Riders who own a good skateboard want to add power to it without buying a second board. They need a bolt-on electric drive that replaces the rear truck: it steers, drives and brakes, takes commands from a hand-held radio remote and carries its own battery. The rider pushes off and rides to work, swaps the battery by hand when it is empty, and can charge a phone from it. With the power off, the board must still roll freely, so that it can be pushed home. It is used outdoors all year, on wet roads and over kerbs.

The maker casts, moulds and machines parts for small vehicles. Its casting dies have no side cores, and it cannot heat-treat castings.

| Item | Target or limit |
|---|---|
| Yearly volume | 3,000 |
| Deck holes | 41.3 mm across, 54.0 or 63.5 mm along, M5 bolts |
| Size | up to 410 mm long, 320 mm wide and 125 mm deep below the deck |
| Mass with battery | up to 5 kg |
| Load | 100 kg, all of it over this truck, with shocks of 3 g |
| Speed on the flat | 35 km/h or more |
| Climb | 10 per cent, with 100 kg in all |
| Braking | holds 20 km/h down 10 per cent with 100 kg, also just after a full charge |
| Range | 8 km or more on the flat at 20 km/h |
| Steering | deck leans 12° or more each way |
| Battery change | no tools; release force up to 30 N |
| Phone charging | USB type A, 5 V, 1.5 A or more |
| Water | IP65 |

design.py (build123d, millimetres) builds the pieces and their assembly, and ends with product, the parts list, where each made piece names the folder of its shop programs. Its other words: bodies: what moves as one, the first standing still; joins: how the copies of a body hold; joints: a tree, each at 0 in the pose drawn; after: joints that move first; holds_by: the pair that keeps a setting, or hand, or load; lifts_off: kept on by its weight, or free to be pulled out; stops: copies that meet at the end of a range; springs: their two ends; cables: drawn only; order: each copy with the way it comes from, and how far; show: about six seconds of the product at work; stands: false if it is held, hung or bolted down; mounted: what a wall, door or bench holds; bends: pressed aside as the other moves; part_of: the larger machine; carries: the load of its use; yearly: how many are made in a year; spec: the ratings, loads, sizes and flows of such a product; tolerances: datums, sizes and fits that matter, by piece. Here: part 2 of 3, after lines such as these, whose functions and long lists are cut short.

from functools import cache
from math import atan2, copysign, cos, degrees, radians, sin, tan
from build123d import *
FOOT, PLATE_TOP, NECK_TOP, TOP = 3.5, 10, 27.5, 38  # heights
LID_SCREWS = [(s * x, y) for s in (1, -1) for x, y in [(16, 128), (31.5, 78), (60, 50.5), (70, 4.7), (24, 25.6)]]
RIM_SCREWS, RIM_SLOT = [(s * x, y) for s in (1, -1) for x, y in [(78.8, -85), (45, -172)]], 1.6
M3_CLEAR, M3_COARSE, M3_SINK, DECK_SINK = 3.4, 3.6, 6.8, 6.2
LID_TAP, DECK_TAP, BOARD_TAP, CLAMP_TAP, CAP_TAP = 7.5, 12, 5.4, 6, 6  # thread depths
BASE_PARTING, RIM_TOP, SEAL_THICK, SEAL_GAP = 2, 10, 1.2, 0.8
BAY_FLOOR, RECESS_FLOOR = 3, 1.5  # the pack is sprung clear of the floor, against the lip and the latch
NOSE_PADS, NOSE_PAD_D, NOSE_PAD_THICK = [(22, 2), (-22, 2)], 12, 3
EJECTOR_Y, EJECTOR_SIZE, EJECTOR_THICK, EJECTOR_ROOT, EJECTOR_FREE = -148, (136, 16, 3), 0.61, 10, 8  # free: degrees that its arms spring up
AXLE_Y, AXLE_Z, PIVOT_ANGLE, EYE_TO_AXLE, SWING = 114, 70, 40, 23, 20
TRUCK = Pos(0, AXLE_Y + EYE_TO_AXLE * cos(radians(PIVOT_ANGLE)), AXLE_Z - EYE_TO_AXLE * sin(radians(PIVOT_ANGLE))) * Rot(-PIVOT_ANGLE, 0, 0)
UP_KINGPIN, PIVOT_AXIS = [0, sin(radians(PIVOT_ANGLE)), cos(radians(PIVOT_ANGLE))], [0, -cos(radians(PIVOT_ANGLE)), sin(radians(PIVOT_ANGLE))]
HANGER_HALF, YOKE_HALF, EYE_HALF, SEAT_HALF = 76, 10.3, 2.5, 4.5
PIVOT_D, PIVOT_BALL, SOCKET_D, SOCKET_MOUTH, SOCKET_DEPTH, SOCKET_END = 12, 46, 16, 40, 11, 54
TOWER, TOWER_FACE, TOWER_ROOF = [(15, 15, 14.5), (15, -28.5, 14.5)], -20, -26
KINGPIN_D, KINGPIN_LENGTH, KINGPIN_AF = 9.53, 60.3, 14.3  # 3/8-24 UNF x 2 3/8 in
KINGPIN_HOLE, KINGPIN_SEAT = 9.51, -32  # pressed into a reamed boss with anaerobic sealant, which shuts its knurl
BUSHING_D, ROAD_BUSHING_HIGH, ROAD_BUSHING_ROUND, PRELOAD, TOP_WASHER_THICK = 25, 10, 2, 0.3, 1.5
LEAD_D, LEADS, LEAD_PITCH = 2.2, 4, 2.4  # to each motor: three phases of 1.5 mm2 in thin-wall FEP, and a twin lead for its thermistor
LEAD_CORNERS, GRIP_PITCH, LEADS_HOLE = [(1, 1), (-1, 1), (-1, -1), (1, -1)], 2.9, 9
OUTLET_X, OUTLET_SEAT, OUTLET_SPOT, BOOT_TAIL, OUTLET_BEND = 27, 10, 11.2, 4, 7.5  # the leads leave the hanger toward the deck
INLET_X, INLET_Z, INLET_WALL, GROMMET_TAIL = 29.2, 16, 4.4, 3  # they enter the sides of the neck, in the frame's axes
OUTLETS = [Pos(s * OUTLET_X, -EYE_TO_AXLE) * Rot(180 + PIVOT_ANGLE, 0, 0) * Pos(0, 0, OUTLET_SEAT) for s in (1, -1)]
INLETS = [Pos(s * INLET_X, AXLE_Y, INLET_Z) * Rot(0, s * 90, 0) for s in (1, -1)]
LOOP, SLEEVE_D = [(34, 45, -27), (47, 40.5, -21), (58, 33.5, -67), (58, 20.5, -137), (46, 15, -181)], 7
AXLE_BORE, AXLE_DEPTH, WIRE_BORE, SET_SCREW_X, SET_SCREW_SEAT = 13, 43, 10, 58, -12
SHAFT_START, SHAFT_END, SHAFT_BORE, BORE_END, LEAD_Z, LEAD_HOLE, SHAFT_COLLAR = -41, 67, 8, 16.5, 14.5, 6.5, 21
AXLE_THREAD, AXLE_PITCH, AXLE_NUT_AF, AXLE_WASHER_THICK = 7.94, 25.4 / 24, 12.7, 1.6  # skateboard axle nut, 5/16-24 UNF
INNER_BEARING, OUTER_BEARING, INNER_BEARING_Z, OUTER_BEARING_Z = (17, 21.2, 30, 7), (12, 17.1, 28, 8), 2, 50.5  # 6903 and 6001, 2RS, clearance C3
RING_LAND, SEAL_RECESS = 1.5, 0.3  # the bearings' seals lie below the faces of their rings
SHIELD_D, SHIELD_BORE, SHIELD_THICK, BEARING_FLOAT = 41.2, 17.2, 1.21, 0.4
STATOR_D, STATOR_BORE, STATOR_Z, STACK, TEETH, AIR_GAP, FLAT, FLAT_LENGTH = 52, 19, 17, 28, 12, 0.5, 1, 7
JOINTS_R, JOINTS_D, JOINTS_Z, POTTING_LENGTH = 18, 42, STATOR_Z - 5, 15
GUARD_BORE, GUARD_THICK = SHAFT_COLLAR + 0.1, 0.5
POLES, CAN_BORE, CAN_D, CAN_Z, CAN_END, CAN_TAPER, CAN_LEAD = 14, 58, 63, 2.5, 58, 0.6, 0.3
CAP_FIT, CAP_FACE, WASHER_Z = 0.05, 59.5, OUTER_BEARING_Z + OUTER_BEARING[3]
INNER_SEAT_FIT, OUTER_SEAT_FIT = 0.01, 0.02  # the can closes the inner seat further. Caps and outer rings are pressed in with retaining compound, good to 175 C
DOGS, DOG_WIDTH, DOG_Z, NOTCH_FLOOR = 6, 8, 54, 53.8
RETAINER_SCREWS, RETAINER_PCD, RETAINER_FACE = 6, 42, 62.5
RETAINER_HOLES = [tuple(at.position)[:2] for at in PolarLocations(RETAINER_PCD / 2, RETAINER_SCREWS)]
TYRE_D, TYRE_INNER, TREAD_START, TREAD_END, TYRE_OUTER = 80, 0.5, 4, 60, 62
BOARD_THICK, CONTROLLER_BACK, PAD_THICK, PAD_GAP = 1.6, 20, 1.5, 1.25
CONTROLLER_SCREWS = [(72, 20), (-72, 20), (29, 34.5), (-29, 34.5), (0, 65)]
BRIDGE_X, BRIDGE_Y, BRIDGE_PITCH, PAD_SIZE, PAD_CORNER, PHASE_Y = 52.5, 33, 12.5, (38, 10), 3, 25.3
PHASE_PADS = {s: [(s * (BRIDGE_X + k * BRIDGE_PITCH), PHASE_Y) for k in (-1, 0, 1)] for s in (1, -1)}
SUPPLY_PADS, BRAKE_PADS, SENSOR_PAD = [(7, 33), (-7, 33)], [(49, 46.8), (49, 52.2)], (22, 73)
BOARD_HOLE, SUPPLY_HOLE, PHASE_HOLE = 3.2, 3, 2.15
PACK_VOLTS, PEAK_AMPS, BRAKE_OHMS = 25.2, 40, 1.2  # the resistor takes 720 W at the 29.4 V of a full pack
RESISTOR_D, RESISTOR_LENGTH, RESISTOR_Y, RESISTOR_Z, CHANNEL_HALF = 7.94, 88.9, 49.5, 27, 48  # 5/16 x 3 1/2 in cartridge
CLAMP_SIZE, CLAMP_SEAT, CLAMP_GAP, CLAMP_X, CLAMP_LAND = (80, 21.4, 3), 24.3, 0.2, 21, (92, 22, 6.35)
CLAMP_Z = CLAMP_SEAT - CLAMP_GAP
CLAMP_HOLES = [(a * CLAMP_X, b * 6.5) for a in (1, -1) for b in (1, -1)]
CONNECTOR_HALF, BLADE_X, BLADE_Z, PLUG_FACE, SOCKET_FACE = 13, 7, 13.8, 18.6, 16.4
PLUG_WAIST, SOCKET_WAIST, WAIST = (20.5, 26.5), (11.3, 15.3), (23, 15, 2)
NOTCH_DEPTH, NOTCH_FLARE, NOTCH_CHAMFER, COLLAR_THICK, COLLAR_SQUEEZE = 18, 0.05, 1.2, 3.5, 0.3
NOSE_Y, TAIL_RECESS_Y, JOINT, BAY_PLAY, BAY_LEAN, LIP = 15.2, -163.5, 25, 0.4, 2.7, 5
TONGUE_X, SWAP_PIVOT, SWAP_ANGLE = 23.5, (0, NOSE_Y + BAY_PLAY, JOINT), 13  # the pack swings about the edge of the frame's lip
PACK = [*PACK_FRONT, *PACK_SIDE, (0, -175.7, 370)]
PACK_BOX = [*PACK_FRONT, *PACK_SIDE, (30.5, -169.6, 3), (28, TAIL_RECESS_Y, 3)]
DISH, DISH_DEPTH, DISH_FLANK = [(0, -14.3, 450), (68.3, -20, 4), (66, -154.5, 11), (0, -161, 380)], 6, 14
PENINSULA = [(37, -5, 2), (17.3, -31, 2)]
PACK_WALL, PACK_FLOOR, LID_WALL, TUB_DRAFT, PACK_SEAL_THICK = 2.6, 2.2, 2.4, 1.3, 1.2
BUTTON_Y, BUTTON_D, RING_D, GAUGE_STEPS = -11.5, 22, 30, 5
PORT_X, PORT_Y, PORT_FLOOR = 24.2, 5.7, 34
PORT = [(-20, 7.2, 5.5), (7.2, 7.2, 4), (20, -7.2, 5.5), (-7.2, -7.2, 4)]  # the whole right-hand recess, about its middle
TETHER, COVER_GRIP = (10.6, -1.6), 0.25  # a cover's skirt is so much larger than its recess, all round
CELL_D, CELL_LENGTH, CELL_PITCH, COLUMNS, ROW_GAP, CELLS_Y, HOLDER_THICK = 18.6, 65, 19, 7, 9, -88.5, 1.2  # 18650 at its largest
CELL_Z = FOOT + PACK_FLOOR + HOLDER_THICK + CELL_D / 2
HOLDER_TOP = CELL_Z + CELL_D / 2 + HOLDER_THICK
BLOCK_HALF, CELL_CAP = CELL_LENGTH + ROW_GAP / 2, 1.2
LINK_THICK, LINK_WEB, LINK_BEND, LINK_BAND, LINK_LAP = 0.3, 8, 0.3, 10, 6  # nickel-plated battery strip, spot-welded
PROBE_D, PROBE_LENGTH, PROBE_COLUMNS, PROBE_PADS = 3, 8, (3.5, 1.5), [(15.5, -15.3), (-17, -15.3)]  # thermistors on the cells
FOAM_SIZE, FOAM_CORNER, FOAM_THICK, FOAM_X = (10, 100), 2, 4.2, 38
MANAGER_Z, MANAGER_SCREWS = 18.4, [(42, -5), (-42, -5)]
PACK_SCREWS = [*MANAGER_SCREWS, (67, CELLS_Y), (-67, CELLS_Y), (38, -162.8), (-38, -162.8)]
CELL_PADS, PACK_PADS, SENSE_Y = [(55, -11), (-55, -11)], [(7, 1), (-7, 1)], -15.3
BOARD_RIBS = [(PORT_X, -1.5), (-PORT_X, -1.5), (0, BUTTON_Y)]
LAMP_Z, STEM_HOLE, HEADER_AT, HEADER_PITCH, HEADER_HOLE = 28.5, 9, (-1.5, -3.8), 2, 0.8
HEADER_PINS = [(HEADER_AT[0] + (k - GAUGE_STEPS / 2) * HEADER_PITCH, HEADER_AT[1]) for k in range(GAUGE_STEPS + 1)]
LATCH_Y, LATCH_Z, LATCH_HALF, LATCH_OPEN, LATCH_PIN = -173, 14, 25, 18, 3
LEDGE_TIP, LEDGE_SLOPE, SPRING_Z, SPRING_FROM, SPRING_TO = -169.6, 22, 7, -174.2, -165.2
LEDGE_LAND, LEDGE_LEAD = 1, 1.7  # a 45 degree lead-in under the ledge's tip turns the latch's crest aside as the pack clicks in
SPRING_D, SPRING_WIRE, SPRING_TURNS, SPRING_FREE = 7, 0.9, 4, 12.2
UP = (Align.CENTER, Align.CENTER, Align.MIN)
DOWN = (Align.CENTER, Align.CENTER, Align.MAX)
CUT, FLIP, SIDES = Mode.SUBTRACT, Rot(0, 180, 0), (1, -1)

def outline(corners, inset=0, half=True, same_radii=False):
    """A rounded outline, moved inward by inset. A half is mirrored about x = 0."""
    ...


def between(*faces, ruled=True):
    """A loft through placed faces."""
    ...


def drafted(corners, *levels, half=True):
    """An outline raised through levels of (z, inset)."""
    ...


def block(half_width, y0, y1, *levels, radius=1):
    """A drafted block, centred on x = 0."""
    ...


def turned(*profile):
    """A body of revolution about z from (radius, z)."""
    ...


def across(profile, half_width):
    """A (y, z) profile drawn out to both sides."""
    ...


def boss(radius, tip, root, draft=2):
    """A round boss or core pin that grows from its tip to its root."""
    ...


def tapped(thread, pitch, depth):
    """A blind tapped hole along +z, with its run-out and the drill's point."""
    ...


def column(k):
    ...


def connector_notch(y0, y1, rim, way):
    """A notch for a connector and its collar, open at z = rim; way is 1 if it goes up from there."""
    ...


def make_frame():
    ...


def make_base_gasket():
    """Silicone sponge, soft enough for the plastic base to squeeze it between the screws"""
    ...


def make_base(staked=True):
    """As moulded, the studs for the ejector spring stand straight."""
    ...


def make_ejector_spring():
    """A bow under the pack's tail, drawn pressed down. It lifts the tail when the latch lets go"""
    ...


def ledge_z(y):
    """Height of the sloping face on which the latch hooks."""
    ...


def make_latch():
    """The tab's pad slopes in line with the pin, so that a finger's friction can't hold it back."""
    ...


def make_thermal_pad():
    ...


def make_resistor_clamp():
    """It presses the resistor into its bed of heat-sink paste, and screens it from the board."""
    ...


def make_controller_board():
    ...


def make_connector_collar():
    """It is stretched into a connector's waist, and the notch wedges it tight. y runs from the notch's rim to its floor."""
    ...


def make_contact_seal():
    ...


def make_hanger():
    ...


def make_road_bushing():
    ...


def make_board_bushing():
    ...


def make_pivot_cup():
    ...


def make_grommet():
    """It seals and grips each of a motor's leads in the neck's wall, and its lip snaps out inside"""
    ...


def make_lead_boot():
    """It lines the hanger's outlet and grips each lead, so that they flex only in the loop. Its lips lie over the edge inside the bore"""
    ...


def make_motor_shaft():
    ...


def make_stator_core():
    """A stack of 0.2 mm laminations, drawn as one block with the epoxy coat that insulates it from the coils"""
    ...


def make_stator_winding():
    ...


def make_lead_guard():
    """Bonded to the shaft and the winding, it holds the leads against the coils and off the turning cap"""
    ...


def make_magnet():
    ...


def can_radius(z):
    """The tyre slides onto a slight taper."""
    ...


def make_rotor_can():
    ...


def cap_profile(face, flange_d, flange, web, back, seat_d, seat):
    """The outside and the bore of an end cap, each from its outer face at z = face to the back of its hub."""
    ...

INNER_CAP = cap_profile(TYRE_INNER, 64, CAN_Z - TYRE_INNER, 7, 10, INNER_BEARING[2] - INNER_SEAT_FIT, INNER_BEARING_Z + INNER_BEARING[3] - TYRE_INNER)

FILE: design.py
OUTER_CAP = cap_profile(CAP_FACE, 59.4, CAN_END - CAP_FACE, -9, -10.5, OUTER_BEARING[2] - OUTER_SEAT_FIT, OUTER_BEARING_Z - CAP_FACE)
SHIELD_RECESS = SHIELD_D + 0.8
INNER_CAP[1][:2] = [(SHIELD_RECESS / 2, TYRE_INNER), (SHIELD_RECESS / 2, INNER_BEARING_Z), *[(r, z - TYRE_INNER + INNER_BEARING_Z) for r, z in INNER_CAP[1][:2]]]

RETAINER_SPIGOT = OUTER_BEARING[2] / 2 - 0.3  # it shuts the outer bearing into its cap
RETAINER = [(11.5, WASHER_Z + 0.1), (RETAINER_SPIGOT, WASHER_Z + 0.1), (RETAINER_SPIGOT, CAP_FACE), (32.1, CAP_FACE), (32.1, RETAINER_FACE - 1.3), (25.5, RETAINER_FACE), (11.5, RETAINER_FACE)]


def make_inner_cap():
    with BuildPart() as cap:
        add(turned(*INNER_CAP[0], *INNER_CAP[1][::-1]))
    return cap.part


def make_outer_cap():
    with BuildPart() as cap:
        add(turned(*OUTER_CAP[0], *OUTER_CAP[1][::-1]))
        with Locations((0, 0, CAP_FACE)), Locations(*RETAINER_HOLES):
            add(Rot(180, 0, 0) * tapped(3, 0.5, CAP_TAP), mode=CUT)
    return cap.part


def make_dust_shield():
    return ring(SHIELD_BORE, SHIELD_D, SHIELD_THICK)


def make_tyre_retainer():
    with BuildPart() as retainer:
        add(turned(*RETAINER))
        with Locations((0, 0, RETAINER_FACE)), Locations(*RETAINER_HOLES):
            CounterSinkHole(M3_CLEAR / 2, M3_SINK / 2, counter_sink_angle=90)
    return retainer.part


CORE_END = CAP_FACE - 0.1


@cache
def make_tyre_core():
    with BuildPart() as core:
        with BuildSketch(Plane.XY.offset(CAN_Z)):
            Circle(CAN_D / 2 + 2)
            with PolarLocations(CAN_D / 2 + 2, 18):  # ribs that key the urethane
                Rectangle(2, 3.2)
        extrude(amount=CORE_END - CAN_Z, taper=CAN_TAPER)
        add(turned((0, CAN_Z), (can_radius(CAN_Z) + 0.08, CAN_Z), (can_radius(CORE_END) + 0.08, CORE_END), (0, CORE_END)), mode=CUT)
        with PolarLocations(30.9, DOGS):
            add(block(1, 0.1 - DOG_WIDTH / 2, DOG_WIDTH / 2 - 0.1, (DOG_Z, 0.1), (CORE_END, 0), radius=0.6))
    return core.part


def tyre_body():
    r, middle = TYRE_D / 2, (TREAD_START + TREAD_END) / 2
    with BuildPart() as tyre:
        with BuildSketch(Plane.XZ):
            with BuildLine():
                Polyline((35, TYRE_OUTER), (32.6, TYRE_OUTER), (32.5, CORE_END), (31.5, CORE_END), (32.4, CAN_Z), (33, CAN_Z), (33.3, TYRE_INNER), (34.5, TYRE_INNER),
                         (r - 0.3, TREAD_START), (r, middle), (r - 0.3, TREAD_END))
                RadiusArc((r - 0.3, TREAD_END), (35, TYRE_OUTER), -8)
            make_face()
        revolve(axis=Axis.Z)
    return tyre.part


def make_tyre():
    with BuildPart() as tyre:
        add(tyre_body())
        add(make_tyre_core(), mode=CUT)
    return tyre.part


# ---------------------------------------------------------------- battery

def dish(drop=0):
    """The hollow in the battery's face; lowered by drop, it gives the inside of the wall."""
    with BuildPart() as hollow:
        add(between(*[Pos(0, 0, TOP - drop - DISH_DEPTH * f) * outline(DISH, DISH_FLANK * g, same_radii=True)
                      for f, g in [(-0.15, -0.08), (0.3, 0.18), (0.65, 0.43), (0.9, 0.72), (1, 1)]], ruled=False))
        add(drafted(PENINSULA, (TOP - drop - DISH_DEPTH - 1, -4.6 + drop / 2), (TOP - drop + 1.5, 1 + drop / 2)), mode=CUT)
    return hollow.part


def port_corners(side):
    return [(side * x, y, r) for x, y, r in PORT[::side]]


def tail_recess():
    return block(28, -185, TAIL_RECESS_Y, (JOINT - 1, 0), (TOP - LID_WALL, 0.6), radius=3)


def make_battery_lid():
    ceiling = TOP - LID_WALL
    with BuildPart() as room:
        add(drafted(PACK_BOX, (JOINT - 1, PACK_WALL), (ceiling, PACK_WALL + 0.2)))
        add(dish(LID_WALL + 0.1), mode=CUT)
        for side in SIDES:
            with Locations((side * PORT_X, PORT_Y)):
                add(drafted(port_corners(side), (PORT_FLOOR - 1.6, -1.5), (ceiling + 1, -1.6), half=False), mode=CUT)
    with BuildPart() as lid:
        add(drafted(PACK, (JOINT, 0), (TOP - 0.7, 0.15), (TOP, 0.8)))
        add([dish(), room.part, tail_recess()], mode=CUT)
        with Locations((0, BUTTON_Y, TOP + 1)):
            Cylinder(RING_D / 2 + 0.1, LID_WALL + 1.5, align=DOWN, mode=CUT)
        for side in SIDES:
            with Locations((side * PORT_X, PORT_Y)):
                add(drafted(port_corners(side), (PORT_FLOOR, 0.1), (TOP + 1, 0), half=False), mode=CUT)
                with Locations((side * TETHER[0], TETHER[1], PORT_FLOOR - 1)):
                    Cylinder(1.25, 3, mode=CUT)
        with Locations((-PORT_X, PORT_Y, PORT_FLOOR - 1)):  # round a USB type A socket
            Box(15, 7.4, 3, mode=CUT)
        with Locations((PORT_X, PORT_Y, PORT_FLOOR - 1)):  # round a 5.5 x 2.1 charge jack
            Cylinder(4.6, 3, mode=CUT)
        tips = {at: MANAGER_Z + BOARD_THICK * (at in MANAGER_SCREWS) for at in PACK_SCREWS}  # screw bosses
        add([Pos(*at) * boss(2.8, tip, ceiling + 0.1, 0.6) for at, tip in tips.items()])
        with Locations(*PACK_SCREWS[-2:]):  # tied to the tail wall
            add(block(2.5, -4, -1, (JOINT + 0.5, 0), (ceiling + 0.1, -0.1), radius=0.6))
        add([Pos(*at) * boss(1.1, ceiling - 3, tip - 1, 0.5) for at, tip in tips.items()], mode=CUT)
    return lid.part


def socket_notch():
    return connector_notch(9, 19, JOINT - SEAL_GAP, -1)


def tongues(*levels):
    """They go under the frame's lip"""
    return [Pos(s * TONGUE_X, 0) * block(5.5, NOSE_Y - 1, NOSE_Y + LIP - 1, *levels) for s in SIDES]

def make_battery_tub():
    floor, seat = FOOT + PACK_FLOOR, JOINT - SEAL_GAP
    with BuildPart() as ribs:  # stops for the cell block, supports for the board, screw towers
        with Locations(*[(x, 0) for x in (-57, -19, 0, 19, 57)]):
            add(block(0.75, -168, CELLS_Y - BLOCK_HALF - 0.2, (floor - 1, 0), (9.5, 0.1), radius=0.6))
        with Locations(*[(s * 72.5, CELLS_Y + y) for s in (1, -1) for y in (-45, 45)]):
            add(block(5, -0.75, 0.75, (floor - 1, 0), (9.5, 0.1), radius=0.6))
        add(block(62, CELLS_Y + BLOCK_HALF + 0.2, CELLS_Y + BLOCK_HALF + 1.7, (floor - 1, 0), (9.5, 0.1), radius=0.6))
        with Locations(*BOARD_RIBS):
            add(block(3, -0.8, 0.8, (floor - 1, -0.05), (MANAGER_Z, 0.15), radius=0.7))
        with Locations(*PACK_SCREWS):
            add(boss(4.2, MANAGER_Z, floor - 1, 0.7))
        with Locations(*[(x, y + 5) for x, y in MANAGER_SCREWS], (71.5, CELLS_Y), (-71.5, CELLS_Y)):
            add(block(3, -2, 2, (floor - 1, 0), (MANAGER_Z - 1, 0.15)))
    with BuildPart() as room:
        add(drafted(PACK_BOX, (floor, PACK_WALL + TUB_DRAFT - 0.15), (JOINT + 1, PACK_WALL - 0.05)))
        add(ribs.part, mode=CUT)
        add(drafted(PACK_BOX, (seat, 0.95), (JOINT + 1, 0.95)))
    with BuildPart() as tub:
        add(drafted(PACK_BOX, (FOOT, TUB_DRAFT + 0.6), (FOOT + 0.6, TUB_DRAFT), (JOINT, 0)))
        add(tongues((JOINT - 3.2, 0.4), (JOINT, 0)))
        add(across([(LEDGE_TIP, JOINT), (LEDGE_TIP, JOINT - LEDGE_LAND), (LEDGE_TIP + LEDGE_LEAD, JOINT - LEDGE_LAND - LEDGE_LEAD),
                    (TAIL_RECESS_Y + 1, JOINT - 5), (TAIL_RECESS_Y + 1, JOINT)], 30))
        add(across([(LEDGE_TIP, ledge_z(LEDGE_TIP)), (TAIL_RECESS_Y - 0.4, ledge_z(TAIL_RECESS_Y - 0.4)), (TAIL_RECESS_Y - 0.3, JOINT + 1)], LATCH_HALF + 0.7), mode=CUT)
        add([room.part, socket_notch()], mode=CUT)
        with Locations(*PACK_SCREWS):
            add(boss(2.9, MANAGER_Z - 2, FOOT - 1, 0.6), mode=CUT)
            Cylinder(1.6, MANAGER_Z + 0.5, align=UP, mode=CUT)
    return tub.part


def make_battery_seal():
    with BuildPart() as seal:
        with BuildSketch():
            add(outline(PACK_BOX, 1.05))
            add(outline(PACK_BOX, PACK_WALL - 0.1), mode=CUT)
        extrude(amount=PACK_SEAL_THICK)
    return seal.part


def make_cell_holder():
    """Half a cradle for one row of cells. Its three tabs butt on those of the other row, at y = 0."""
    half, row = COLUMNS * CELL_PITCH / 2 + 0.8, (CELL_LENGTH + ROW_GAP) / 2
    with BuildPart() as holder:
        with Locations((0, row)), GridLocations(0, 44, 1, 2):
            add(block(half - 0.2, -0.75, 0.75, (0.5, 0), (HOLDER_THICK + 5.5, 0.12), radius=0.6))
        with Locations((0, row, HOLDER_THICK + CELL_D / 2)), GridLocations(CELL_PITCH, 0, COLUMNS, 1):
            Cylinder(CELL_D / 2 + 0.1, CELL_LENGTH, rotation=(90, 0, 0), mode=CUT)
        with BuildSketch():
            with Locations((0, row)):
                RectangleRounded(2 * half, CELL_LENGTH - 0.4, 4)
            with Locations((0, ROW_GAP / 2)), GridLocations(2 * CELL_PITCH, 0, 3, 1):
                Rectangle(9, ROW_GAP)
        extrude(amount=HOLDER_THICK)
    return holder.part


LINK_RISE = HOLDER_TOP + LINK_THICK - CELL_Z


def link_band(cells):
    """Width of the band that is welded to one or two cells."""
    return (cells - 1) * CELL_PITCH + 11


def make_link(span, cells, lap=0):
    """A U of strip, span wide outside, whose legs are welded to the cells' ends; its top face is z = 0.
    With a lap it is an L, welded on while its row stands alone; its foot then laps that of the other row."""
    with BuildPart() as link:
        with BuildSketch(Plane.XZ):
            with Locations((0, -LINK_RISE)):
                RectangleRounded(link_band(cells), LINK_BAND, 1)
            Rectangle(LINK_WEB, LINK_RISE, align=(Align.CENTER, Align.MAX))
        extrude(amount=span / 2, both=True)
        with BuildSketch(Plane.YZ):
            with Locations((0, -25)):
                RectangleRounded(span, 50, LINK_BEND + LINK_THICK)
                RectangleRounded(span - 2 * LINK_THICK, 50 - 2 * LINK_THICK, LINK_BEND, mode=CUT)
        extrude(amount=20, both=True, mode=Mode.INTERSECT)
        if lap:
            split(bisect_by=Plane.XZ.offset(lap / 2), keep=Keep.BOTTOM)
    return link.part


LONG_SPAN = 2 * (BLOCK_HALF + LINK_THICK)


def make_long_link():
    return make_link(LONG_SPAN, 2)


def make_short_link():
    return make_link(ROW_GAP, 2, LINK_LAP)


def make_minus_link():
    return make_link(LONG_SPAN, 1)


def make_plus_link():
    return make_link(ROW_GAP, 1, LINK_LAP)


def make_foam_strip():
    with BuildPart() as foam:
        with BuildSketch():
            RectangleRounded(*FOAM_SIZE, FOAM_CORNER)
        extrude(amount=FOAM_THICK)
    return foam.part


def make_management_board():
    with BuildPart() as board:
        with BuildSketch():
            add(outline([(30, 11, 4), (42.5, -0.3, 3), (61, -3.8, 3), (61, CELLS_Y + BLOCK_HALF + 1.3, 2)]))
            with Locations((0, 11)):
                RectangleRounded(2 * CONNECTOR_HALF + 5, 11, 1, mode=CUT)
            with Locations(*MANAGER_SCREWS):
                Circle(BOARD_HOLE / 2, mode=CUT)
            with Locations(*CELL_PADS, *PACK_PADS):
                Circle(SUPPLY_HOLE / 2, mode=CUT)
            with Locations(*HEADER_PINS):
                Circle(HEADER_HOLE / 2, mode=CUT)
        extrude(amount=BOARD_THICK)
    return board.part


def make_lamp_board():
    """It stands on a header close under the light ring, round the stem of the switch"""
    with BuildPart() as board:
        with BuildSketch():
            with Locations((0, BUTTON_Y)):
                Circle(RING_D / 2 + 1)
                Circle(STEM_HOLE / 2, mode=CUT)
            with Locations(*HEADER_PINS):
                Circle(HEADER_HOLE / 2, mode=CUT)
        extrude(amount=BOARD_THICK)
    return board.part


@cache
def make_light_ring():
    with BuildPart() as ring:
        with BuildSketch(Plane.XZ):
            with BuildLine():
                Polyline((RING_D / 2, -0.2), (RING_D / 2, -LID_WALL), (RING_D / 2 + 1.6, -LID_WALL), (RING_D / 2 + 1.6, -LID_WALL - 1.3), (BUTTON_D / 2, -LID_WALL - 1.3), (BUTTON_D / 2, -0.2))
                RadiusArc((BUTTON_D / 2, -0.2), (RING_D / 2, -0.2), 4)
            make_face()
        revolve(axis=Axis.Z)
        with PolarLocations((RING_D + BUTTON_D) / 4, GAUGE_STEPS, 90):  # ticks between the lamps of the charge gauge
            Box(5, 0.4, 1, align=UP, mode=CUT)
    return ring.part


def make_button():
    """A soft diaphragm, moulded into the light ring; its stem stands on the switch."""
    r, low = BUTTON_D / 2, -LID_WALL - 1.3
    with BuildPart() as button:
        add(turned((0, -0.4), (5.9, -0.4), (6.2, -0.7), (6.5, -0.4), (r, -0.4), (r, low), (r + 1.5, low), (r + 1.5, low - 1.2), (r - 1.4, low - 1.2), (r - 1.5, -1.8), (1.6, -1.8), (1.5, -4.7), (0, -4.7)))
    return button.part


def make_port_cover(side):
    with BuildPart() as cover:
        add(drafted(port_corners(side), (0, 0.15), (0.6, -COVER_GRIP), (2, -COVER_GRIP), (2.5, 0.55), (3.6, 0.55), (4, 1), half=False))
        add(drafted(port_corners(side), (-1, 1.9), (2.4, 2), half=False), mode=CUT)
        with Locations((side * TETHER[0], TETHER[1])):  # barbed tether
            add(turned((0, 3), (1.28, 3), (1.28, -7.5), (1.7, -7.5), (0.8, -10), (0, -10)))
    return cover.part


def make_charge_cover():
    return make_port_cover(1)


def make_usb_cover():
    return make_port_cover(-1)


# ---------------------------------------------------------------- bought parts

def ring(bore, outside, thick):
    with BuildPart() as part:
        Cylinder(outside / 2, thick, align=UP)
        Hole(bore / 2)
    return part.part


def rod(d, length, edge=0.3):
    return turned((0, 0), (d / 2 - edge, 0), (d / 2, edge), (d / 2, length - edge), (d / 2 - edge, length), (0, length))


def bearing_ring(size, outer):
    """The outer ring is drawn as one with the balls and the two rubber seals, whose lips run on the inner ring."""
    bore, shoulder, outside, wide = size
    land = outside / 2 - RING_LAND
    inner_face = [(bore / 2, 0.3), (bore / 2 + 0.3, 0), (shoulder / 2, 0)]
    outer_face = [(outside / 2, 0.3), (outside / 2 - 0.3, 0), (land, 0), (land, SEAL_RECESS), (shoulder / 2 + 0.05, SEAL_RECESS)]
    face = outer_face if outer else inner_face
    return turned(*face, *[(r, wide - z) for r, z in face[::-1]])


def screw(profile, top, key):
    with BuildPart() as part:
        add(turned(*profile))
        with BuildSketch(Plane.XY.offset(top)):
            RegularPolygon(key / 2, 6, major_radius=False)
        extrude(amount=-1.1, mode=CUT)
    return part.part


def countersunk_screw(length):
    return screw([(0, 0), (3.36, 0), (1.5, -1.86), (1.5, 0.3 - length), (1.2, -length), (0, -length)], 0, 2)


def make_button_screw():
    return screw([(0, 1.65), (1.4, 1.65), (2.6, 0.7), (2.85, 0.25), (2.85, 0), (1.5, 0), (1.5, -5.65), (1.15, -6), (0, -6)], 1.65, 2)


def make_tapping_screw():
    return screw([(0, 2.4), (1.8, 2.4), (2.75, 1.4), (2.75, 0), (1.45, 0), (1.45, -7.2), (0.3, -9.5), (0, -9.5)], 2.4, 2)


def make_set_screw():
    return screw([(0, 0), (2, 0), (2, -5.5), (1.55, -6), (0, -6)], 0, 2)


def hexagon(flats, high):
    with BuildPart() as part:
        with BuildSketch():
            RegularPolygon(flats / 2, 6, major_radius=False)
        extrude(amount=high)
        add(turned((0, 0), (flats / 2, 0), (0.6 * flats, 0.06 * flats), (0.6 * flats, high - 0.06 * flats), (flats / 2, high), (0, high)), mode=Mode.INTERSECT)
    return part.part


def lock_nut(thread, flats, hex_high, high):
    """A nut with a nylon insert."""
    crown = flats / 2 - 0.25
    with BuildPart() as nut:
        add(hexagon(flats, hex_high))
        add(turned((0, hex_high - 0.5), (crown, hex_high - 0.5), (crown, high - 1), (crown - 0.9, high), (0, high)))
        Hole(thread / 2)
    return nut.part


def make_kingpin():
    with BuildPart() as bolt:
        add(hexagon(KINGPIN_AF, 6))
        add(turned((0, 0), (KINGPIN_D / 2, 0), (KINGPIN_D / 2, 0.6 - KINGPIN_LENGTH), (KINGPIN_D / 2 - 0.6, -KINGPIN_LENGTH), (0, -KINGPIN_LENGTH)))
    return bolt.part


def make_potting():
    """It shuts the shaft's bore round the leads."""
    with BuildPart() as potting:
        Cylinder(SHAFT_BORE / 2 - 0.02, POTTING_LENGTH, align=UP)
        with GridLocations(LEAD_PITCH, LEAD_PITCH, 2, 2):
            Hole(LEAD_D / 2)
    return potting.part


def make_header():
    high = LAMP_Z - MANAGER_Z - BOARD_THICK
    with BuildPart() as header:
        with Locations(HEADER_AT):
            Box(len(HEADER_PINS) * HEADER_PITCH, HEADER_PITCH, high)
        with Locations(*HEADER_PINS):
            Box(0.5, 0.5, high + 2 * BOARD_THICK + 2)
    return header.part


def make_cell():
    r, shoulder = CELL_D / 2, CELL_LENGTH - CELL_CAP
    return turned((0, 0), (r - 0.4, 0), (r, 0.5), (r, shoulder - 0.5), (r - 0.4, shoulder), (3.3, shoulder), (3.3, CELL_LENGTH), (0, CELL_LENGTH))


def connector(front, waist, back):
    """Two flanges and the waist between them, along y; its middle is z = 0."""
    with BuildPart() as body:
        for y0, y1 in [(front, waist[0]), (waist[1], back)]:
            with Locations((0, (y0 + y1) / 2)):
                Box(2 * CONNECTOR_HALF + 5, y1 - y0, NOTCH_DEPTH)
        with BuildSketch(Plane.XZ.offset(-waist[1])):
            RectangleRounded(*WAIST)
        extrude(amount=waist[1] - waist[0])
    return body.part


def make_blade_plug():
    with BuildPart() as plug:
        add(Pos(0, 0, FOOT + NOTCH_DEPTH / 2) * connector(PLUG_FACE, PLUG_WAIST, 28))
        with Locations(*[(s * BLADE_X, PLUG_WAIST[0], BLADE_Z) for s in SIDES]):
            Box(1.2, 20, 5)
    return plug.part


def make_blade_socket():
    with BuildPart() as socket:
        add(Pos(0, 0, JOINT - SEAL_GAP - NOTCH_DEPTH / 2) * connector(7, SOCKET_WAIST, SOCKET_FACE))
        with Locations(*[(s * BLADE_X, 13, BLADE_Z - 0.8) for s in SIDES]):
            Box(1.2, 10, 9.5, mode=CUT)
    return socket.part


# ---------------------------------------------------------------- assembly

HUBS = [TRUCK * Plane((s * HANGER_HALF, -EYE_TO_AXLE, 0), (0, 0, -1), (s, 0, 0)).location for s in SIDES]
WASHER_SEAT = EYE_HALF - PRELOAD + ROAD_BUSHING_HIGH
ALONG_X, ALONG_Y = Rot(0, 90, 0), Rot(-90, 0, 0)
ROWS = [Pos(0, CELLS_Y) * Rot(0, 0, turn) for turn in (0, 180)]
# the cells of a column are in parallel; even columns have their plus ends at the middle of the pack
CELLS = [Plane((column(k), CELLS_Y + s * (ROW_GAP / 2 if k % 2 else BLOCK_HALF), CELL_Z), (1, 0, 0), (0, s if k % 2 else -s, 0)).location for s in SIDES for k in range(COLUMNS)]
LINK_TOP, SHORT_LINKS, LONG_LINKS = HOLDER_TOP + LINK_THICK, (0.5, 2.5, 4.5), (1.5, 3.5, 5.5)
PROBE_Z = CELL_Z + (((CELL_D + PROBE_D) / 2) ** 2 - (CELL_PITCH / 2) ** 2) ** 0.5

if __name__ == "__main__":
    def on_hubs(part, *places):
        return [hub * place * part for hub in HUBS for place in places or [Location()]]

    def at_each(part, places, z):
        return [Pos(x, y, z) * part for x, y in places]

    def lapped(part, columns):
        return [Pos(column(k), 0, LINK_TOP + n * LINK_THICK) * row * part for n, row in enumerate(ROWS) for k in columns]

    cell, holder, collar, short_screw = make_cell(), make_cell_holder(), make_connector_collar(), countersunk_screw(8)
    insulator, probe, long_link = ring(9, 17.6, 0.3), rod(PROBE_D, PROBE_LENGTH, 0.6), make_long_link()
    assembly = Compound(children=[
        Location() * make_frame(),  # Frame-1
        Location() * make_base(),  # Base-1
        Pos(0, 0, FOOT - SEAL_GAP) * make_base_gasket(),  # Base gasket-1
        *at_each(FLIP * countersunk_screw(10), LID_SCREWS + RIM_SCREWS, 0),  # Base screw
        Pos(0, EJECTOR_Y, RECESS_FLOOR) * make_ejector_spring(),  # Ejector spring-1
        *at_each(rod(NOSE_PAD_D, NOSE_PAD_THICK, 0.1), NOSE_PADS, RECESS_FLOOR),  # Nose pad
        Location() * make_latch(),  # Latch-1
        Pos(-LATCH_HALF - 5, LATCH_Y, LATCH_Z) * ALONG_X * rod(LATCH_PIN, 2 * LATCH_HALF + 10),  # Latch pin-1
        Pos(0, SPRING_FROM, SPRING_Z) * ALONG_Y * ring(SPRING_D - 2 * SPRING_WIRE, SPRING_D, SPRING_TO - SPRING_FROM),  # Latch spring-1

        Pos(0, 0, CONTROLLER_BACK) * FLIP * make_controller_board(),  # Controller board-1
        *at_each(FLIP * make_button_screw(), CONTROLLER_SCREWS, CONTROLLER_BACK - BOARD_THICK),  # Board screw
        *at_each(make_thermal_pad(), [(s * BRIDGE_X, BRIDGE_Y) for s in SIDES], CONTROLLER_BACK),  # Thermal pad
        Pos(-RESISTOR_LENGTH / 2, RESISTOR_Y, RESISTOR_Z) * ALONG_X * rod(RESISTOR_D, RESISTOR_LENGTH),  # Brake resistor-1
        Pos(0, RESISTOR_Y, CLAMP_Z) * make_resistor_clamp(),  # Resistor clamp-1
        *at_each(Pos(0, RESISTOR_Y) * FLIP * short_screw, CLAMP_HOLES, CLAMP_Z - CLAMP_SIZE[2]),  # Clamp screw
        Location() * make_blade_plug(),  # Blade plug-1
        Pos(0, sum(PLUG_WAIST) / 2, FOOT) * Rot(90, 0, 0) * collar,  # Connector collar-1
        Pos(0, PLUG_FACE, BLADE_Z) * Rot(90, 0, 0) * make_contact_seal(),  # Contact seal-1

        TRUCK * make_hanger(),  # Hanger-1
        TRUCK * Pos(0, SOCKET_MOUTH) * ALONG_Y * make_pivot_cup(),  # Pivot cup-1
        TRUCK * Pos(0, 0, KINGPIN_SEAT) * Rot(180, 0, 30) * make_kingpin(),  # Kingpin-1
        TRUCK * Pos(0, 0, TOWER_FACE) * make_board_bushing(),  # Board bushing-1
        TRUCK * Pos(0, 0, EYE_HALF - PRELOAD) * make_road_bushing(),  # Road bushing-1
        TRUCK * Pos(0, 0, WASHER_SEAT) * ring(10, BUSHING_D, TOP_WASHER_THICK),  # Kingpin washer-1
        TRUCK * Pos(0, 0, WASHER_SEAT + TOP_WASHER_THICK) * lock_nut(KINGPIN_D, KINGPIN_AF, 7.5, 10.3),  # Kingpin nut-1
        *[place * make_grommet() for place in INLETS],  # Grommet
        *[TRUCK * place * make_lead_boot() for place in OUTLETS],  # Lead boot

        *on_hubs(make_motor_shaft()),  # Motor shaft
        *on_hubs(make_set_screw(), Pos(AXLE_BORE / 2 - FLAT + 6, 0, SET_SCREW_X - HANGER_HALF) * ALONG_X),  # Set screw

        *[Pos(s * (HANGER_HALF + SHAFT_START), AXLE_Y, AXLE_Z) * Rot(0, s * 90, 0) * make_potting() for s in SIDES],  # Potting
        *on_hubs(make_stator_core()),  # Stator core
        *on_hubs(make_stator_winding()),  # Stator winding
        *on_hubs(make_lead_guard(), Pos(0, 0, JOINTS_Z - GUARD_THICK)),  # Lead guard
        *on_hubs(make_dust_shield()),  # Dust shield
        *on_hubs(ring(17.3, 21, INNER_BEARING_Z - SHIELD_THICK), Pos(0, 0, SHIELD_THICK)),  # Wave washer
        *on_hubs(bearing_ring(INNER_BEARING, False), Pos(0, 0, INNER_BEARING_Z)),  # Inner bearing inner ring
        *on_hubs(bearing_ring(INNER_BEARING, True), Pos(0, 0, INNER_BEARING_Z)),  # Inner bearing outer ring
        *on_hubs(bearing_ring(OUTER_BEARING, False), Pos(0, 0, OUTER_BEARING_Z)),  # Outer bearing inner ring
        *on_hubs(bearing_ring(OUTER_BEARING, True), Pos(0, 0, OUTER_BEARING_Z)),  # Outer bearing outer ring
        *on_hubs(ring(8.4, 16, AXLE_WASHER_THICK), Pos(0, 0, WASHER_Z)),  # Axle washer
        *on_hubs(lock_nut(AXLE_THREAD, AXLE_NUT_AF, 4.4, 6.3), Pos(0, 0, WASHER_Z + AXLE_WASHER_THICK)),  # Axle nut
        *on_hubs(make_rotor_can()),  # Rotor can
        *on_hubs(make_magnet(), *PolarLocations(0, POLES)),  # Magnet
        *on_hubs(make_inner_cap()),  # Inner cap
        *on_hubs(make_outer_cap()),  # Outer cap
        *on_hubs(make_tyre_core()),  # Tyre core
        *on_hubs(make_tyre()),  # Tyre
        *on_hubs(make_tyre_retainer()),  # Tyre retainer
        *on_hubs(short_screw, *[Pos(x, y, RETAINER_FACE) for x, y in RETAINER_HOLES]),  # Retainer screw

        Location() * make_battery_tub(),  # Battery tub-1
        Location() * make_battery_lid(),  # Battery lid-1
        Pos(0, 0, JOINT - SEAL_GAP) * make_battery_seal(),  # Battery seal-1
        *at_each(FLIP * make_tapping_screw(), PACK_SCREWS, MANAGER_Z - 2),  # Pack screw
        *at_each(rod(7, 5, 0.6), PACK_SCREWS, FOOT + 0.3),  # Screw plug
        Location() * make_blade_socket(),  # Blade socket-1
        Pos(0, sum(SOCKET_WAIST) / 2, JOINT - SEAL_GAP) * ALONG_Y * collar,  # Connector collar-2
        *[row * place * holder for row in ROWS for place in (Pos(0, 0, FOOT + PACK_FLOOR), Pos(0, 0, HOLDER_TOP) * FLIP)],  # Cell holder
        *[place * cell for place in CELLS],  # Cell
        *[place * Pos(0, 0, CELL_LENGTH - CELL_CAP) * insulator for place in CELLS],  # Insulating ring
        *[Pos(column(k), 0, PROBE_Z) * row * Pos(0, ROW_GAP / 2 + 1) * ALONG_Y * probe for k, row in zip(PROBE_COLUMNS, ROWS)],  # Cell thermistor
        *lapped(make_short_link(), SHORT_LINKS),  # Short link
        *lapped(make_plus_link(), [COLUMNS - 1]),  # Plus link
        *[Pos(column(k), CELLS_Y, LINK_TOP) * long_link for k in LONG_LINKS],  # Long link
        Pos(column(0), CELLS_Y, LINK_TOP) * make_minus_link(),  # Minus link-1
        *at_each(make_foam_strip(), [(s * FOAM_X, CELLS_Y) for s in SIDES], HOLDER_TOP),  # Foam strip
        Pos(0, 0, MANAGER_Z) * make_management_board(),  # Management board-1
        Pos(0, 0, (MANAGER_Z + BOARD_THICK + LAMP_Z) / 2) * make_header(),  # Header-1
        Pos(0, 0, LAMP_Z) * make_lamp_board(),  # Lamp board-1
        Pos(0, BUTTON_Y, TOP) * make_light_ring(),  # Light ring-1
        Pos(0, BUTTON_Y, TOP) * make_button(),  # Button-1
        Pos(PORT_X, PORT_Y, PORT_FLOOR) * make_charge_cover(),  # Charge cover-1
        Pos(-PORT_X, PORT_Y, PORT_FLOOR) * make_usb_cover(),  # USB cover-1
    ])


# ---------------------------------------------------------------- product

ABOVE, BELOW, RIGHT, LEFT, AHEAD, BEHIND = [0, 0, 1], [0, 0, -1], [1, 0, 0], [-1, 0, 0], [0, 1, 0], [0, -1, 0]
DOWN_KINGPIN = [-v for v in UP_KINGPIN]
BLACK, BLUE, BRIGHT = "#1c1c1c", "#3d9fdb", "aluminium"
MADE = {  # material, finish
    "Frame": ("aluminium A380", f"{BLACK} paint"), "Base": ("PC-ABS V0", "#9c9c9c plastic"), "Base gasket": ("foam", "black rubber"),
    "Ejector spring": ("stainless spring steel 301", "stainless steel"), "Latch": ("acetal (POM)", f"{BLACK} plastic"), "Latch spring": ("stainless steel 304", "stainless steel"),
    "Controller board": ("FR4", "green plastic"), "Thermal pad": ("silicone", "grey rubber"), "Resistor clamp": ("aluminium 6063-T6", BRIGHT),
    "Connector collar": ("silicone", "black rubber"), "Contact seal": ("foam", "black rubber"),
    "Hanger": ("aluminium A356", f"{BLACK} paint"), "Pivot cup": ("TPU", "black rubber"), "Board bushing": ("TPU", f"{BLUE} plastic"), "Road bushing": ("TPU", f"{BLUE} plastic"),
    "Grommet": ("silicone", "black rubber"), "Motor shaft": ("alloy steel 42CrMo4", "blackened steel"), "Dust shield": ("stainless steel 304", "stainless steel"),
    "Rotor can": ("mild steel S235", "zinc steel"), "Inner cap": ("aluminium 6061-T6", BRIGHT), "Outer cap": ("aluminium 6061-T6", BRIGHT),
    "Tyre core": ("PA6-GF30", f"{BLACK} plastic"), "Tyre": ("TPU", f"{BLUE} plastic"), "Tyre retainer": ("aluminium 6061-T6", BRIGHT),
    "Battery tub": ("PC-ABS V0", f"{BLACK} plastic"), "Battery lid": ("PC-ABS V0", f"{BLACK} plastic"), "Battery seal": ("foam", "black rubber"),
    "Cell holder": ("PC-ABS V0", f"{BLACK} plastic"), **{f"{kind} link": ("steel DC01", "nickel") for kind in ("Short", "Plus", "Long", "Minus")},
    "Foam strip": ("foam", "black rubber"), "Management board": ("FR4", "green plastic"), "Lamp board": ("FR4", "green plastic"), "Light ring": ("PC", "#8e8e8e plastic"),
    "Button": ("TPE", "#2a2a2a rubber"), "Charge cover": ("silicone", "#262626 rubber"), "USB cover": ("silicone", "#262626 rubber"),
    "Lead boot": ("silicone", "black rubber"), "Lead guard": ("PET", "white plastic")}
STANDARD = {"Base screw": "ISO10642 M3x10", "Clamp screw": "ISO10642 M3x8", "Retainer screw": "ISO10642 M3x8", "Board screw": "ISO7380 M3x6", "Set screw": "ISO4026 M4x6",
            "Pack screw": "TAPPING 2.9x9.5", "Latch pin": "ISO2338 3x60", "Axle washer": "ISO7089 M8"}
BEARINGS = {"Inner": ("6903-2RS C3, 17 x 30 x 7", 5, 12), "Outer": ("6001-2RS C3, 12 x 28 x 8", 6, 16)}  # type, grams of the inner and the outer ring
STATOR = "wound stator 52 x 28, 12 teeth, 25.2 V 500 W, 0.2 mm laminations, epoxy-coated, with 10k NTC thermistor"
BOUGHT = {  # name, material, finish, grams
    "Nose pad": ("self-adhesive foam pad 12 x 3, closed-cell EPDM, 60 kPa at a third of squeeze", "foam", "black rubber", 0.1),
    "Brake resistor": (f"cartridge resistor 5/16 x 3 1/2 in, {BRAKE_OHMS} ohm, 400 W, 750 W for 30 s, bedded in heat-sink paste", "stainless steel 304", "stainless steel", 22),
    "Blade plug": ("sealed two-pole blade battery connector 60 A, plug", "PA6-GF30", f"{BLACK} plastic", 9),
    "Blade socket": ("sealed two-pole blade battery connector 60 A, socket", "PA6-GF30", f"{BLACK} plastic", 9),
    "Kingpin": ("knurled skateboard kingpin 3/8-24 x 2 3/8 in, grade 8", "alloy steel 42CrMo4", "blackened steel", 41),
    "Kingpin washer": ("skateboard bushing washer 10 x 25 x 1.5", "steel", "blackened steel", 5),
    "Kingpin nut": ("nylon-insert lock nut 3/8-24", "steel", "blackened steel", 7),
    "Potting": ("polyurethane potting resin", "resin", f"{BLACK} plastic", 0.6),
    "Stator core": (STATOR, "steel", "steel", 250), "Stator winding": (STATOR, "copper", "copper", 110),
    "Magnet": ("NdFeB arc magnet N42SH, R29 x 22 degrees x 30 x 2.5, nickel-plated", "neodymium", "nickel", 6),
    **{f"{place} bearing {part} ring": (f"ball bearing {kind}, NBR contact seals, greased for life", "bearing steel 100Cr6", "steel", grams)
       for place, (kind, *masses) in BEARINGS.items() for part, grams in zip(("inner", "outer"), masses)},
    "Wave washer": ("wave spring washer 17.3 x 21, 1.3 high free", "spring steel", "blackened steel", 0.3),
    "Axle nut": ("skateboard axle nut 5/16-24, nylon insert", "steel", "blackened steel", 4),
    "Screw plug": ("rubber sealing plug 7 x 5", "silicone", "black rubber", 0.2),
    "Cell": ("lithium-ion cell 18650, 3.6 V 2 Ah, 22 A continuous, nickel-plated steel can", "steel", "#4f8f6b plastic", 44),
    "Insulating ring": ("self-adhesive fish-paper insulating ring for 18650", "card", "#3f6b55 plastic", 0.1),
    "Cell thermistor": ("10k NTC thermistor probe 3 x 8 on twin lead", "resin", f"{BLACK} plastic", 0.3),
    "Header": ("board stacking pin header 1 x 6, 2 mm pitch, 8.5 high", "brass", f"{BLACK} plastic", 0.6)}
pieces = {**{name: {"folder": name.lower().replace(" ", "_"), "material": material, "finish": finish} for name, (material, finish) in MADE.items()},
          **{name: {"bought": size} for name, size in STANDARD.items()},
          **{name: dict(zip(("bought", "material", "finish", "grams"), words)) for name, words in BOUGHT.items()}}
pieces["Base"]["set"] = pieces["Ejector spring"]["flexible"] = pieces["Wave washer"]["flexible"] = True
for name, male, d, start, end in [("Kingpin", True, KINGPIN_D, -KINGPIN_LENGTH, 25 - KINGPIN_LENGTH), ("Kingpin nut", False, KINGPIN_D, 0, 10.3),
                                  ("Motor shaft", True, AXLE_THREAD, WASHER_Z + 1.5, SHAFT_END), ("Axle nut", False, AXLE_THREAD, 0, 6.3)]:
    pieces[name]["threads"] = [{"male": male, "d": d, "pitch": AXLE_PITCH, "from": [0, 0, start], "to": [0, 0, end]}]


def copies(name, count, batch=1):
    """The names of a piece's first count copies, or of a later batch of as many."""
    return [f"{name}-{(batch - 1) * count + k + 1}" for k in range(count)]


def each(n, *names):
    return [f"{name}-{n}" for name in names]


def put(names, way=None, travel=30, **words):
    return {"put": [names] if isinstance(names, str) else names, **({"from": way, "travel": travel} if way else {}), **words}


def group(name, *steps):
    return {"group": name, "steps": list(steps)}


def motor_joins(n):
    return [*[[*each(n, a, b), how] for a, b, how in [
        ("Potting", "Motor shaft", "glue"), ("Stator core", "Motor shaft", "press"), ("Inner bearing outer ring", "Inner cap", "press"), ("Outer bearing outer ring", "Outer cap", "press"),
        ("Inner cap", "Rotor can", "press"), ("Outer cap", "Rotor can", "press"), ("Tyre", "Tyre core", "overmould"), ("Lead guard", "Motor shaft", "glue"), ("Lead guard", "Stator winding", "glue")]],
        [f"Motor shaft-{n}", "Hanger-1", "glue"], [f"Lead boot-{n}", "Hanger-1", "snap"], [f"Grommet-{n}", "Frame-1", "snap"], *[[magnet, f"Rotor can-{n}", "glue"] for magnet in copies("Magnet", POLES, n)]]


def motor_order(n, out, inward):
    def bearing(place):
        return each(n, f"{place} bearing inner ring", f"{place} bearing outer ring")

    return [group(f"inner end {n}", put(f"Inner cap-{n}"), put(bearing("Inner"), inward)),
            group(f"rotor {n}", put(f"Rotor can-{n}"), put(copies("Magnet", POLES, n), inward, 60), put(f"Outer cap-{n}", out), put(bearing("Outer"), out)),
            group(f"tyre {n}", put(f"Tyre core-{n}"), put(f"Tyre-{n}", out, 70)),
            group(f"motor {n}", put(f"Motor shaft-{n}"), put(each(n, "Stator core", "Stator winding"), out, 60), put(f"Lead guard-{n}", inward, 60), put(f"Potting-{n}", in_place="poured"),
                  put(f"@rotor {n}", out, 75), put(f"@inner end {n}", inward, 65),
                  put(f"Axle washer-{n}", out), put(f"Axle nut-{n}", out), put(f"@tyre {n}", out, 75), put(f"Tyre retainer-{n}", out), put(copies("Retainer screw", RETAINER_SCREWS, n), out))]


def mount_motor(n, inward, hanger):
    """The motor stands with its stub up and takes wave washer and shield. The hanger comes down on them and shuts them in before it is moved."""
    return [put(f"@motor {n}"), put(f"Wave washer-{n}", inward, 55), put(f"Dust shield-{n}", inward, 55), put(hanger, inward, 55), put(f"Set screw-{n}", DOWN_KINGPIN)]


def row_joins(n):
    """Each link is welded to the cells of the one or two columns that it stands on."""
    cells = copies("Cell", COLUMNS, n)
    links = [*zip(copies("Short link", 3, n), SHORT_LINKS), *zip(copies("Long link", 3), LONG_LINKS), (f"Plus link-{n}", COLUMNS - 1), ("Minus link-1", 0)]
    return [*[[link, cell, "weld"] for link, at in links for k, cell in enumerate(cells) if abs(k - at) < 1],
            *[[*pair, "glue"] for pair in zip(copies("Insulating ring", COLUMNS, n), cells)], [f"Cell thermistor-{n}", cells[int(PROBE_COLUMNS[n - 1])], "glue"]]


def row_order(n, inner):
    low, top = copies("Cell holder", 2, n)
    rings, outer = copies("Insulating ring", COLUMNS, n), [-v for v in inner]
    return group(f"row {n}", put(low), put(copies("Cell", COLUMNS, n), ABOVE), put(rings[::2], inner), put(rings[1::2], outer), put(f"Cell thermistor-{n}", ABOVE), put(top, ABOVE),
                 put([*copies("Short link", 3, n), f"Plus link-{n}"], inner))


def cable(d, colour, *stations):
    return {"d": d, "finish": f"{colour} rubber", "through": [[body, list(at), list(way)] for body, at, way in stations]}


def under_axle(side, path, a=0, b=0):
    """Stations from (body, x, z, heading), a off the bundle's middle in the path's plane and b across it."""
    return [(body, (side * (x + a * sin(radians(way))), AXLE_Y + b, z - a * cos(radians(way))), (side * cos(radians(way)), 0, sin(radians(way)))) for body, x, z, way in path]


INTO_BOOT = [("hanger", OUTLET_X + OUTLET_BEND * (1 - cos(radians(turn))), AXLE_Z - OUTLET_BEND * (1 - sin(radians(turn))), -90 - turn) for turn in (60, 30, 0)]
FLEX_LOOP = [("hanger", OUTLET_X, AXLE_Z - OUTLET_SEAT - BOOT_TAIL, -90), *[("frame", *at) for at in LOOP], ("frame", INLET_X + GROMMET_TAIL, INLET_Z, -180)]


def motor_lead(side, k):
    """From the stator behind the guard, through shaft, boot, loop and grommet, and under the controller to its pad."""
    def in_hub(*point):
        return tuple((HUBS[SIDES.index(side)] * Pos(*point)).position)

    (u, v), (a, b) = [[sign * pitch / 2 for sign in LEAD_CORNERS[k]] for pitch in (LEAD_PITCH, GRIP_PITCH)]
    abreast = side * v * (3 if u > 0 else 1)  # the upper pair comes down beside the lower, between the coils
    pad, inward = [*PHASE_PADS[side], (side * SENSOR_PAD[0], SENSOR_PAD[1])][k], (-side, 0, 0)
    in_motor = [((JOINTS_R ** 2 - abreast ** 2) ** 0.5, abreast, LEAD_Z - LEAD_PITCH / 2), (14, abreast, LEAD_Z + min(u, -0.3)), *[(r, side * v, LEAD_Z + u) for r in (SHAFT_COLLAR / 2, SHAFT_BORE / 2)]]
    under_board = [("frame", (side * (26 + k * LEAD_PITCH), 60, FOOT + 5), (side * 0.7, -0.7, 0))] * (k < 3)
    return cable(LEAD_D, ("yellow", "blue", "green", "white")[k],
                 *[("hanger", in_hub(*at), UP_KINGPIN) for at in in_motor], ("hanger", in_hub(-u, side * v, LEAD_Z - SHAFT_BORE / 2), inward),
                 *[("hanger", (side * (HANGER_HALF + SHAFT_START + x), AXLE_Y + v, AXLE_Z + u), inward) for x in (POTTING_LENGTH, 0)],
                 *under_axle(side, [*INTO_BOOT, *FLEX_LOOP, ("frame", INLET_X - INLET_WALL - 2, INLET_Z, -180)], a, b), ("frame", (side * (10 - b), 100, INLET_Z - 3 + a), BEHIND),
                 ("frame", (side * (12 - b), 86, FOOT + 7 + a), (side * 0.3, -1, 0)), *under_board, ("frame", (*pad, CONTROLLER_BACK - BOARD_THICK), ABOVE))


def pack_lead(d, colour, start, pad, *first):
    """From a link's top face, or up from a thermistor; along the top of the cells and down onto the management board."""
    x, y = start
    z, face = LINK_TOP + d / 2, LINK_TOP + LINK_THICK * (abs(y - CELLS_Y) < LINK_LAP / 2)
    return cable(d, colour, *first, ("battery", (x, y, face), (0, 1, 0.3)), ("battery", (x, y + 6, z), AHEAD), ("battery", (x, CELLS_Y + BLOCK_HALF - 1, z), AHEAD),
                 ("battery", (*pad, MANAGER_Z + BOARD_THICK), BELOW))


FRONT_END = CELLS_Y + BLOCK_HALF - 14
cables = [*[motor_lead(side, k) for side in SIDES for k in range(LEADS)],
          *[cable(3, colour, ("frame", (x, PLUG_WAIST[1] + 1.5, BLADE_Z), AHEAD), ("frame", (x, y, CONTROLLER_BACK - BOARD_THICK), ABOVE)) for (x, y), colour in zip(SUPPLY_PADS, ("red", "black"))],
          *[cable(3, colour, ("battery", (x, SOCKET_WAIST[0] - 4.3, BLADE_Z), BEHIND), ("battery", (x, y, MANAGER_Z), ABOVE)) for (x, y), colour in zip(PACK_PADS, ("red", "black"))],
          *[cable(2, "white", ("frame", (RESISTOR_LENGTH / 2, (y + RESISTOR_Y) / 2, RESISTOR_Z), RIGHT), ("frame", (x, y, CONTROLLER_BACK), BELOW)) for x, y in BRAKE_PADS],
          pack_lead(3, "red", (column(COLUMNS - 1), CELLS_Y), CELL_PADS[0]),
          pack_lead(3, "black", (column(0), CELLS_Y - BLOCK_HALF + 3), CELL_PADS[1]),  # soldered to both ends of the minus link
          *[pack_lead(1, "white", (column(k), CELLS_Y if k in SHORT_LINKS else FRONT_END), (column(k), SENSE_Y)) for k in SHORT_LINKS + LONG_LINKS],
          *[pack_lead(1.2, "black", (pad[0], CELLS_Y), pad, ("battery", (column(k), CELLS_Y + s * (ROW_GAP / 2 + 1), PROBE_Z), (0, -s, 0))) for k, pad, s in zip(PROBE_COLUMNS, PROBE_PADS, SIDES)],
          *[cable(SLEEVE_D, "black", *under_axle(side, FLEX_LOOP)) for side in SIDES]]  # braided sleeves over the loops

product = {
    "name": "Bolt-on electric skateboard drive", "yearly": 3000, "part_of": "skateboard", "stands": False, "mounted": ["Frame-1", "Base-1"], "pieces": pieces, "cables": cables,
    "bodies": {
        "frame": ["Frame-1"],
        "hanger": ["Hanger-1", *[copy for n in (1, 2) for copy in each(n, "Motor shaft", "Set screw", "Potting", "Stator core", "Stator winding", "Dust shield", "Wave washer",
                                                                       "Inner bearing inner ring", "Outer bearing inner ring", "Axle washer", "Axle nut", "Lead guard", "Lead boot")]],
        **{wheel: [*each(n, "Rotor can", "Inner cap", "Outer cap", "Inner bearing outer ring", "Outer bearing outer ring", "Tyre core", "Tyre", "Tyre retainer"),
                   *copies("Magnet", POLES, n), *copies("Retainer screw", RETAINER_SCREWS, n)] for n, wheel in enumerate(("right wheel", "left wheel"), 1)},
        "latch": ["Latch-1"],
        "battery": [*each(1, "Battery tub", "Battery lid", "Battery seal", "Blade socket", "Minus link", "Management board", "Header", "Lamp board", "Light ring", "Button", "Charge cover", "USB cover"),
                    "Connector collar-2", *[copy for name, count in [("Pack screw", 6), ("Screw plug", 6), ("Cell holder", 4), ("Cell", 2 * COLUMNS), ("Insulating ring", 2 * COLUMNS), ("Cell thermistor", 2),
                                                                     ("Short link", 6), ("Plus link", 2), ("Long link", 3), ("Foam strip", 2)] for copy in copies(name, count)]]},
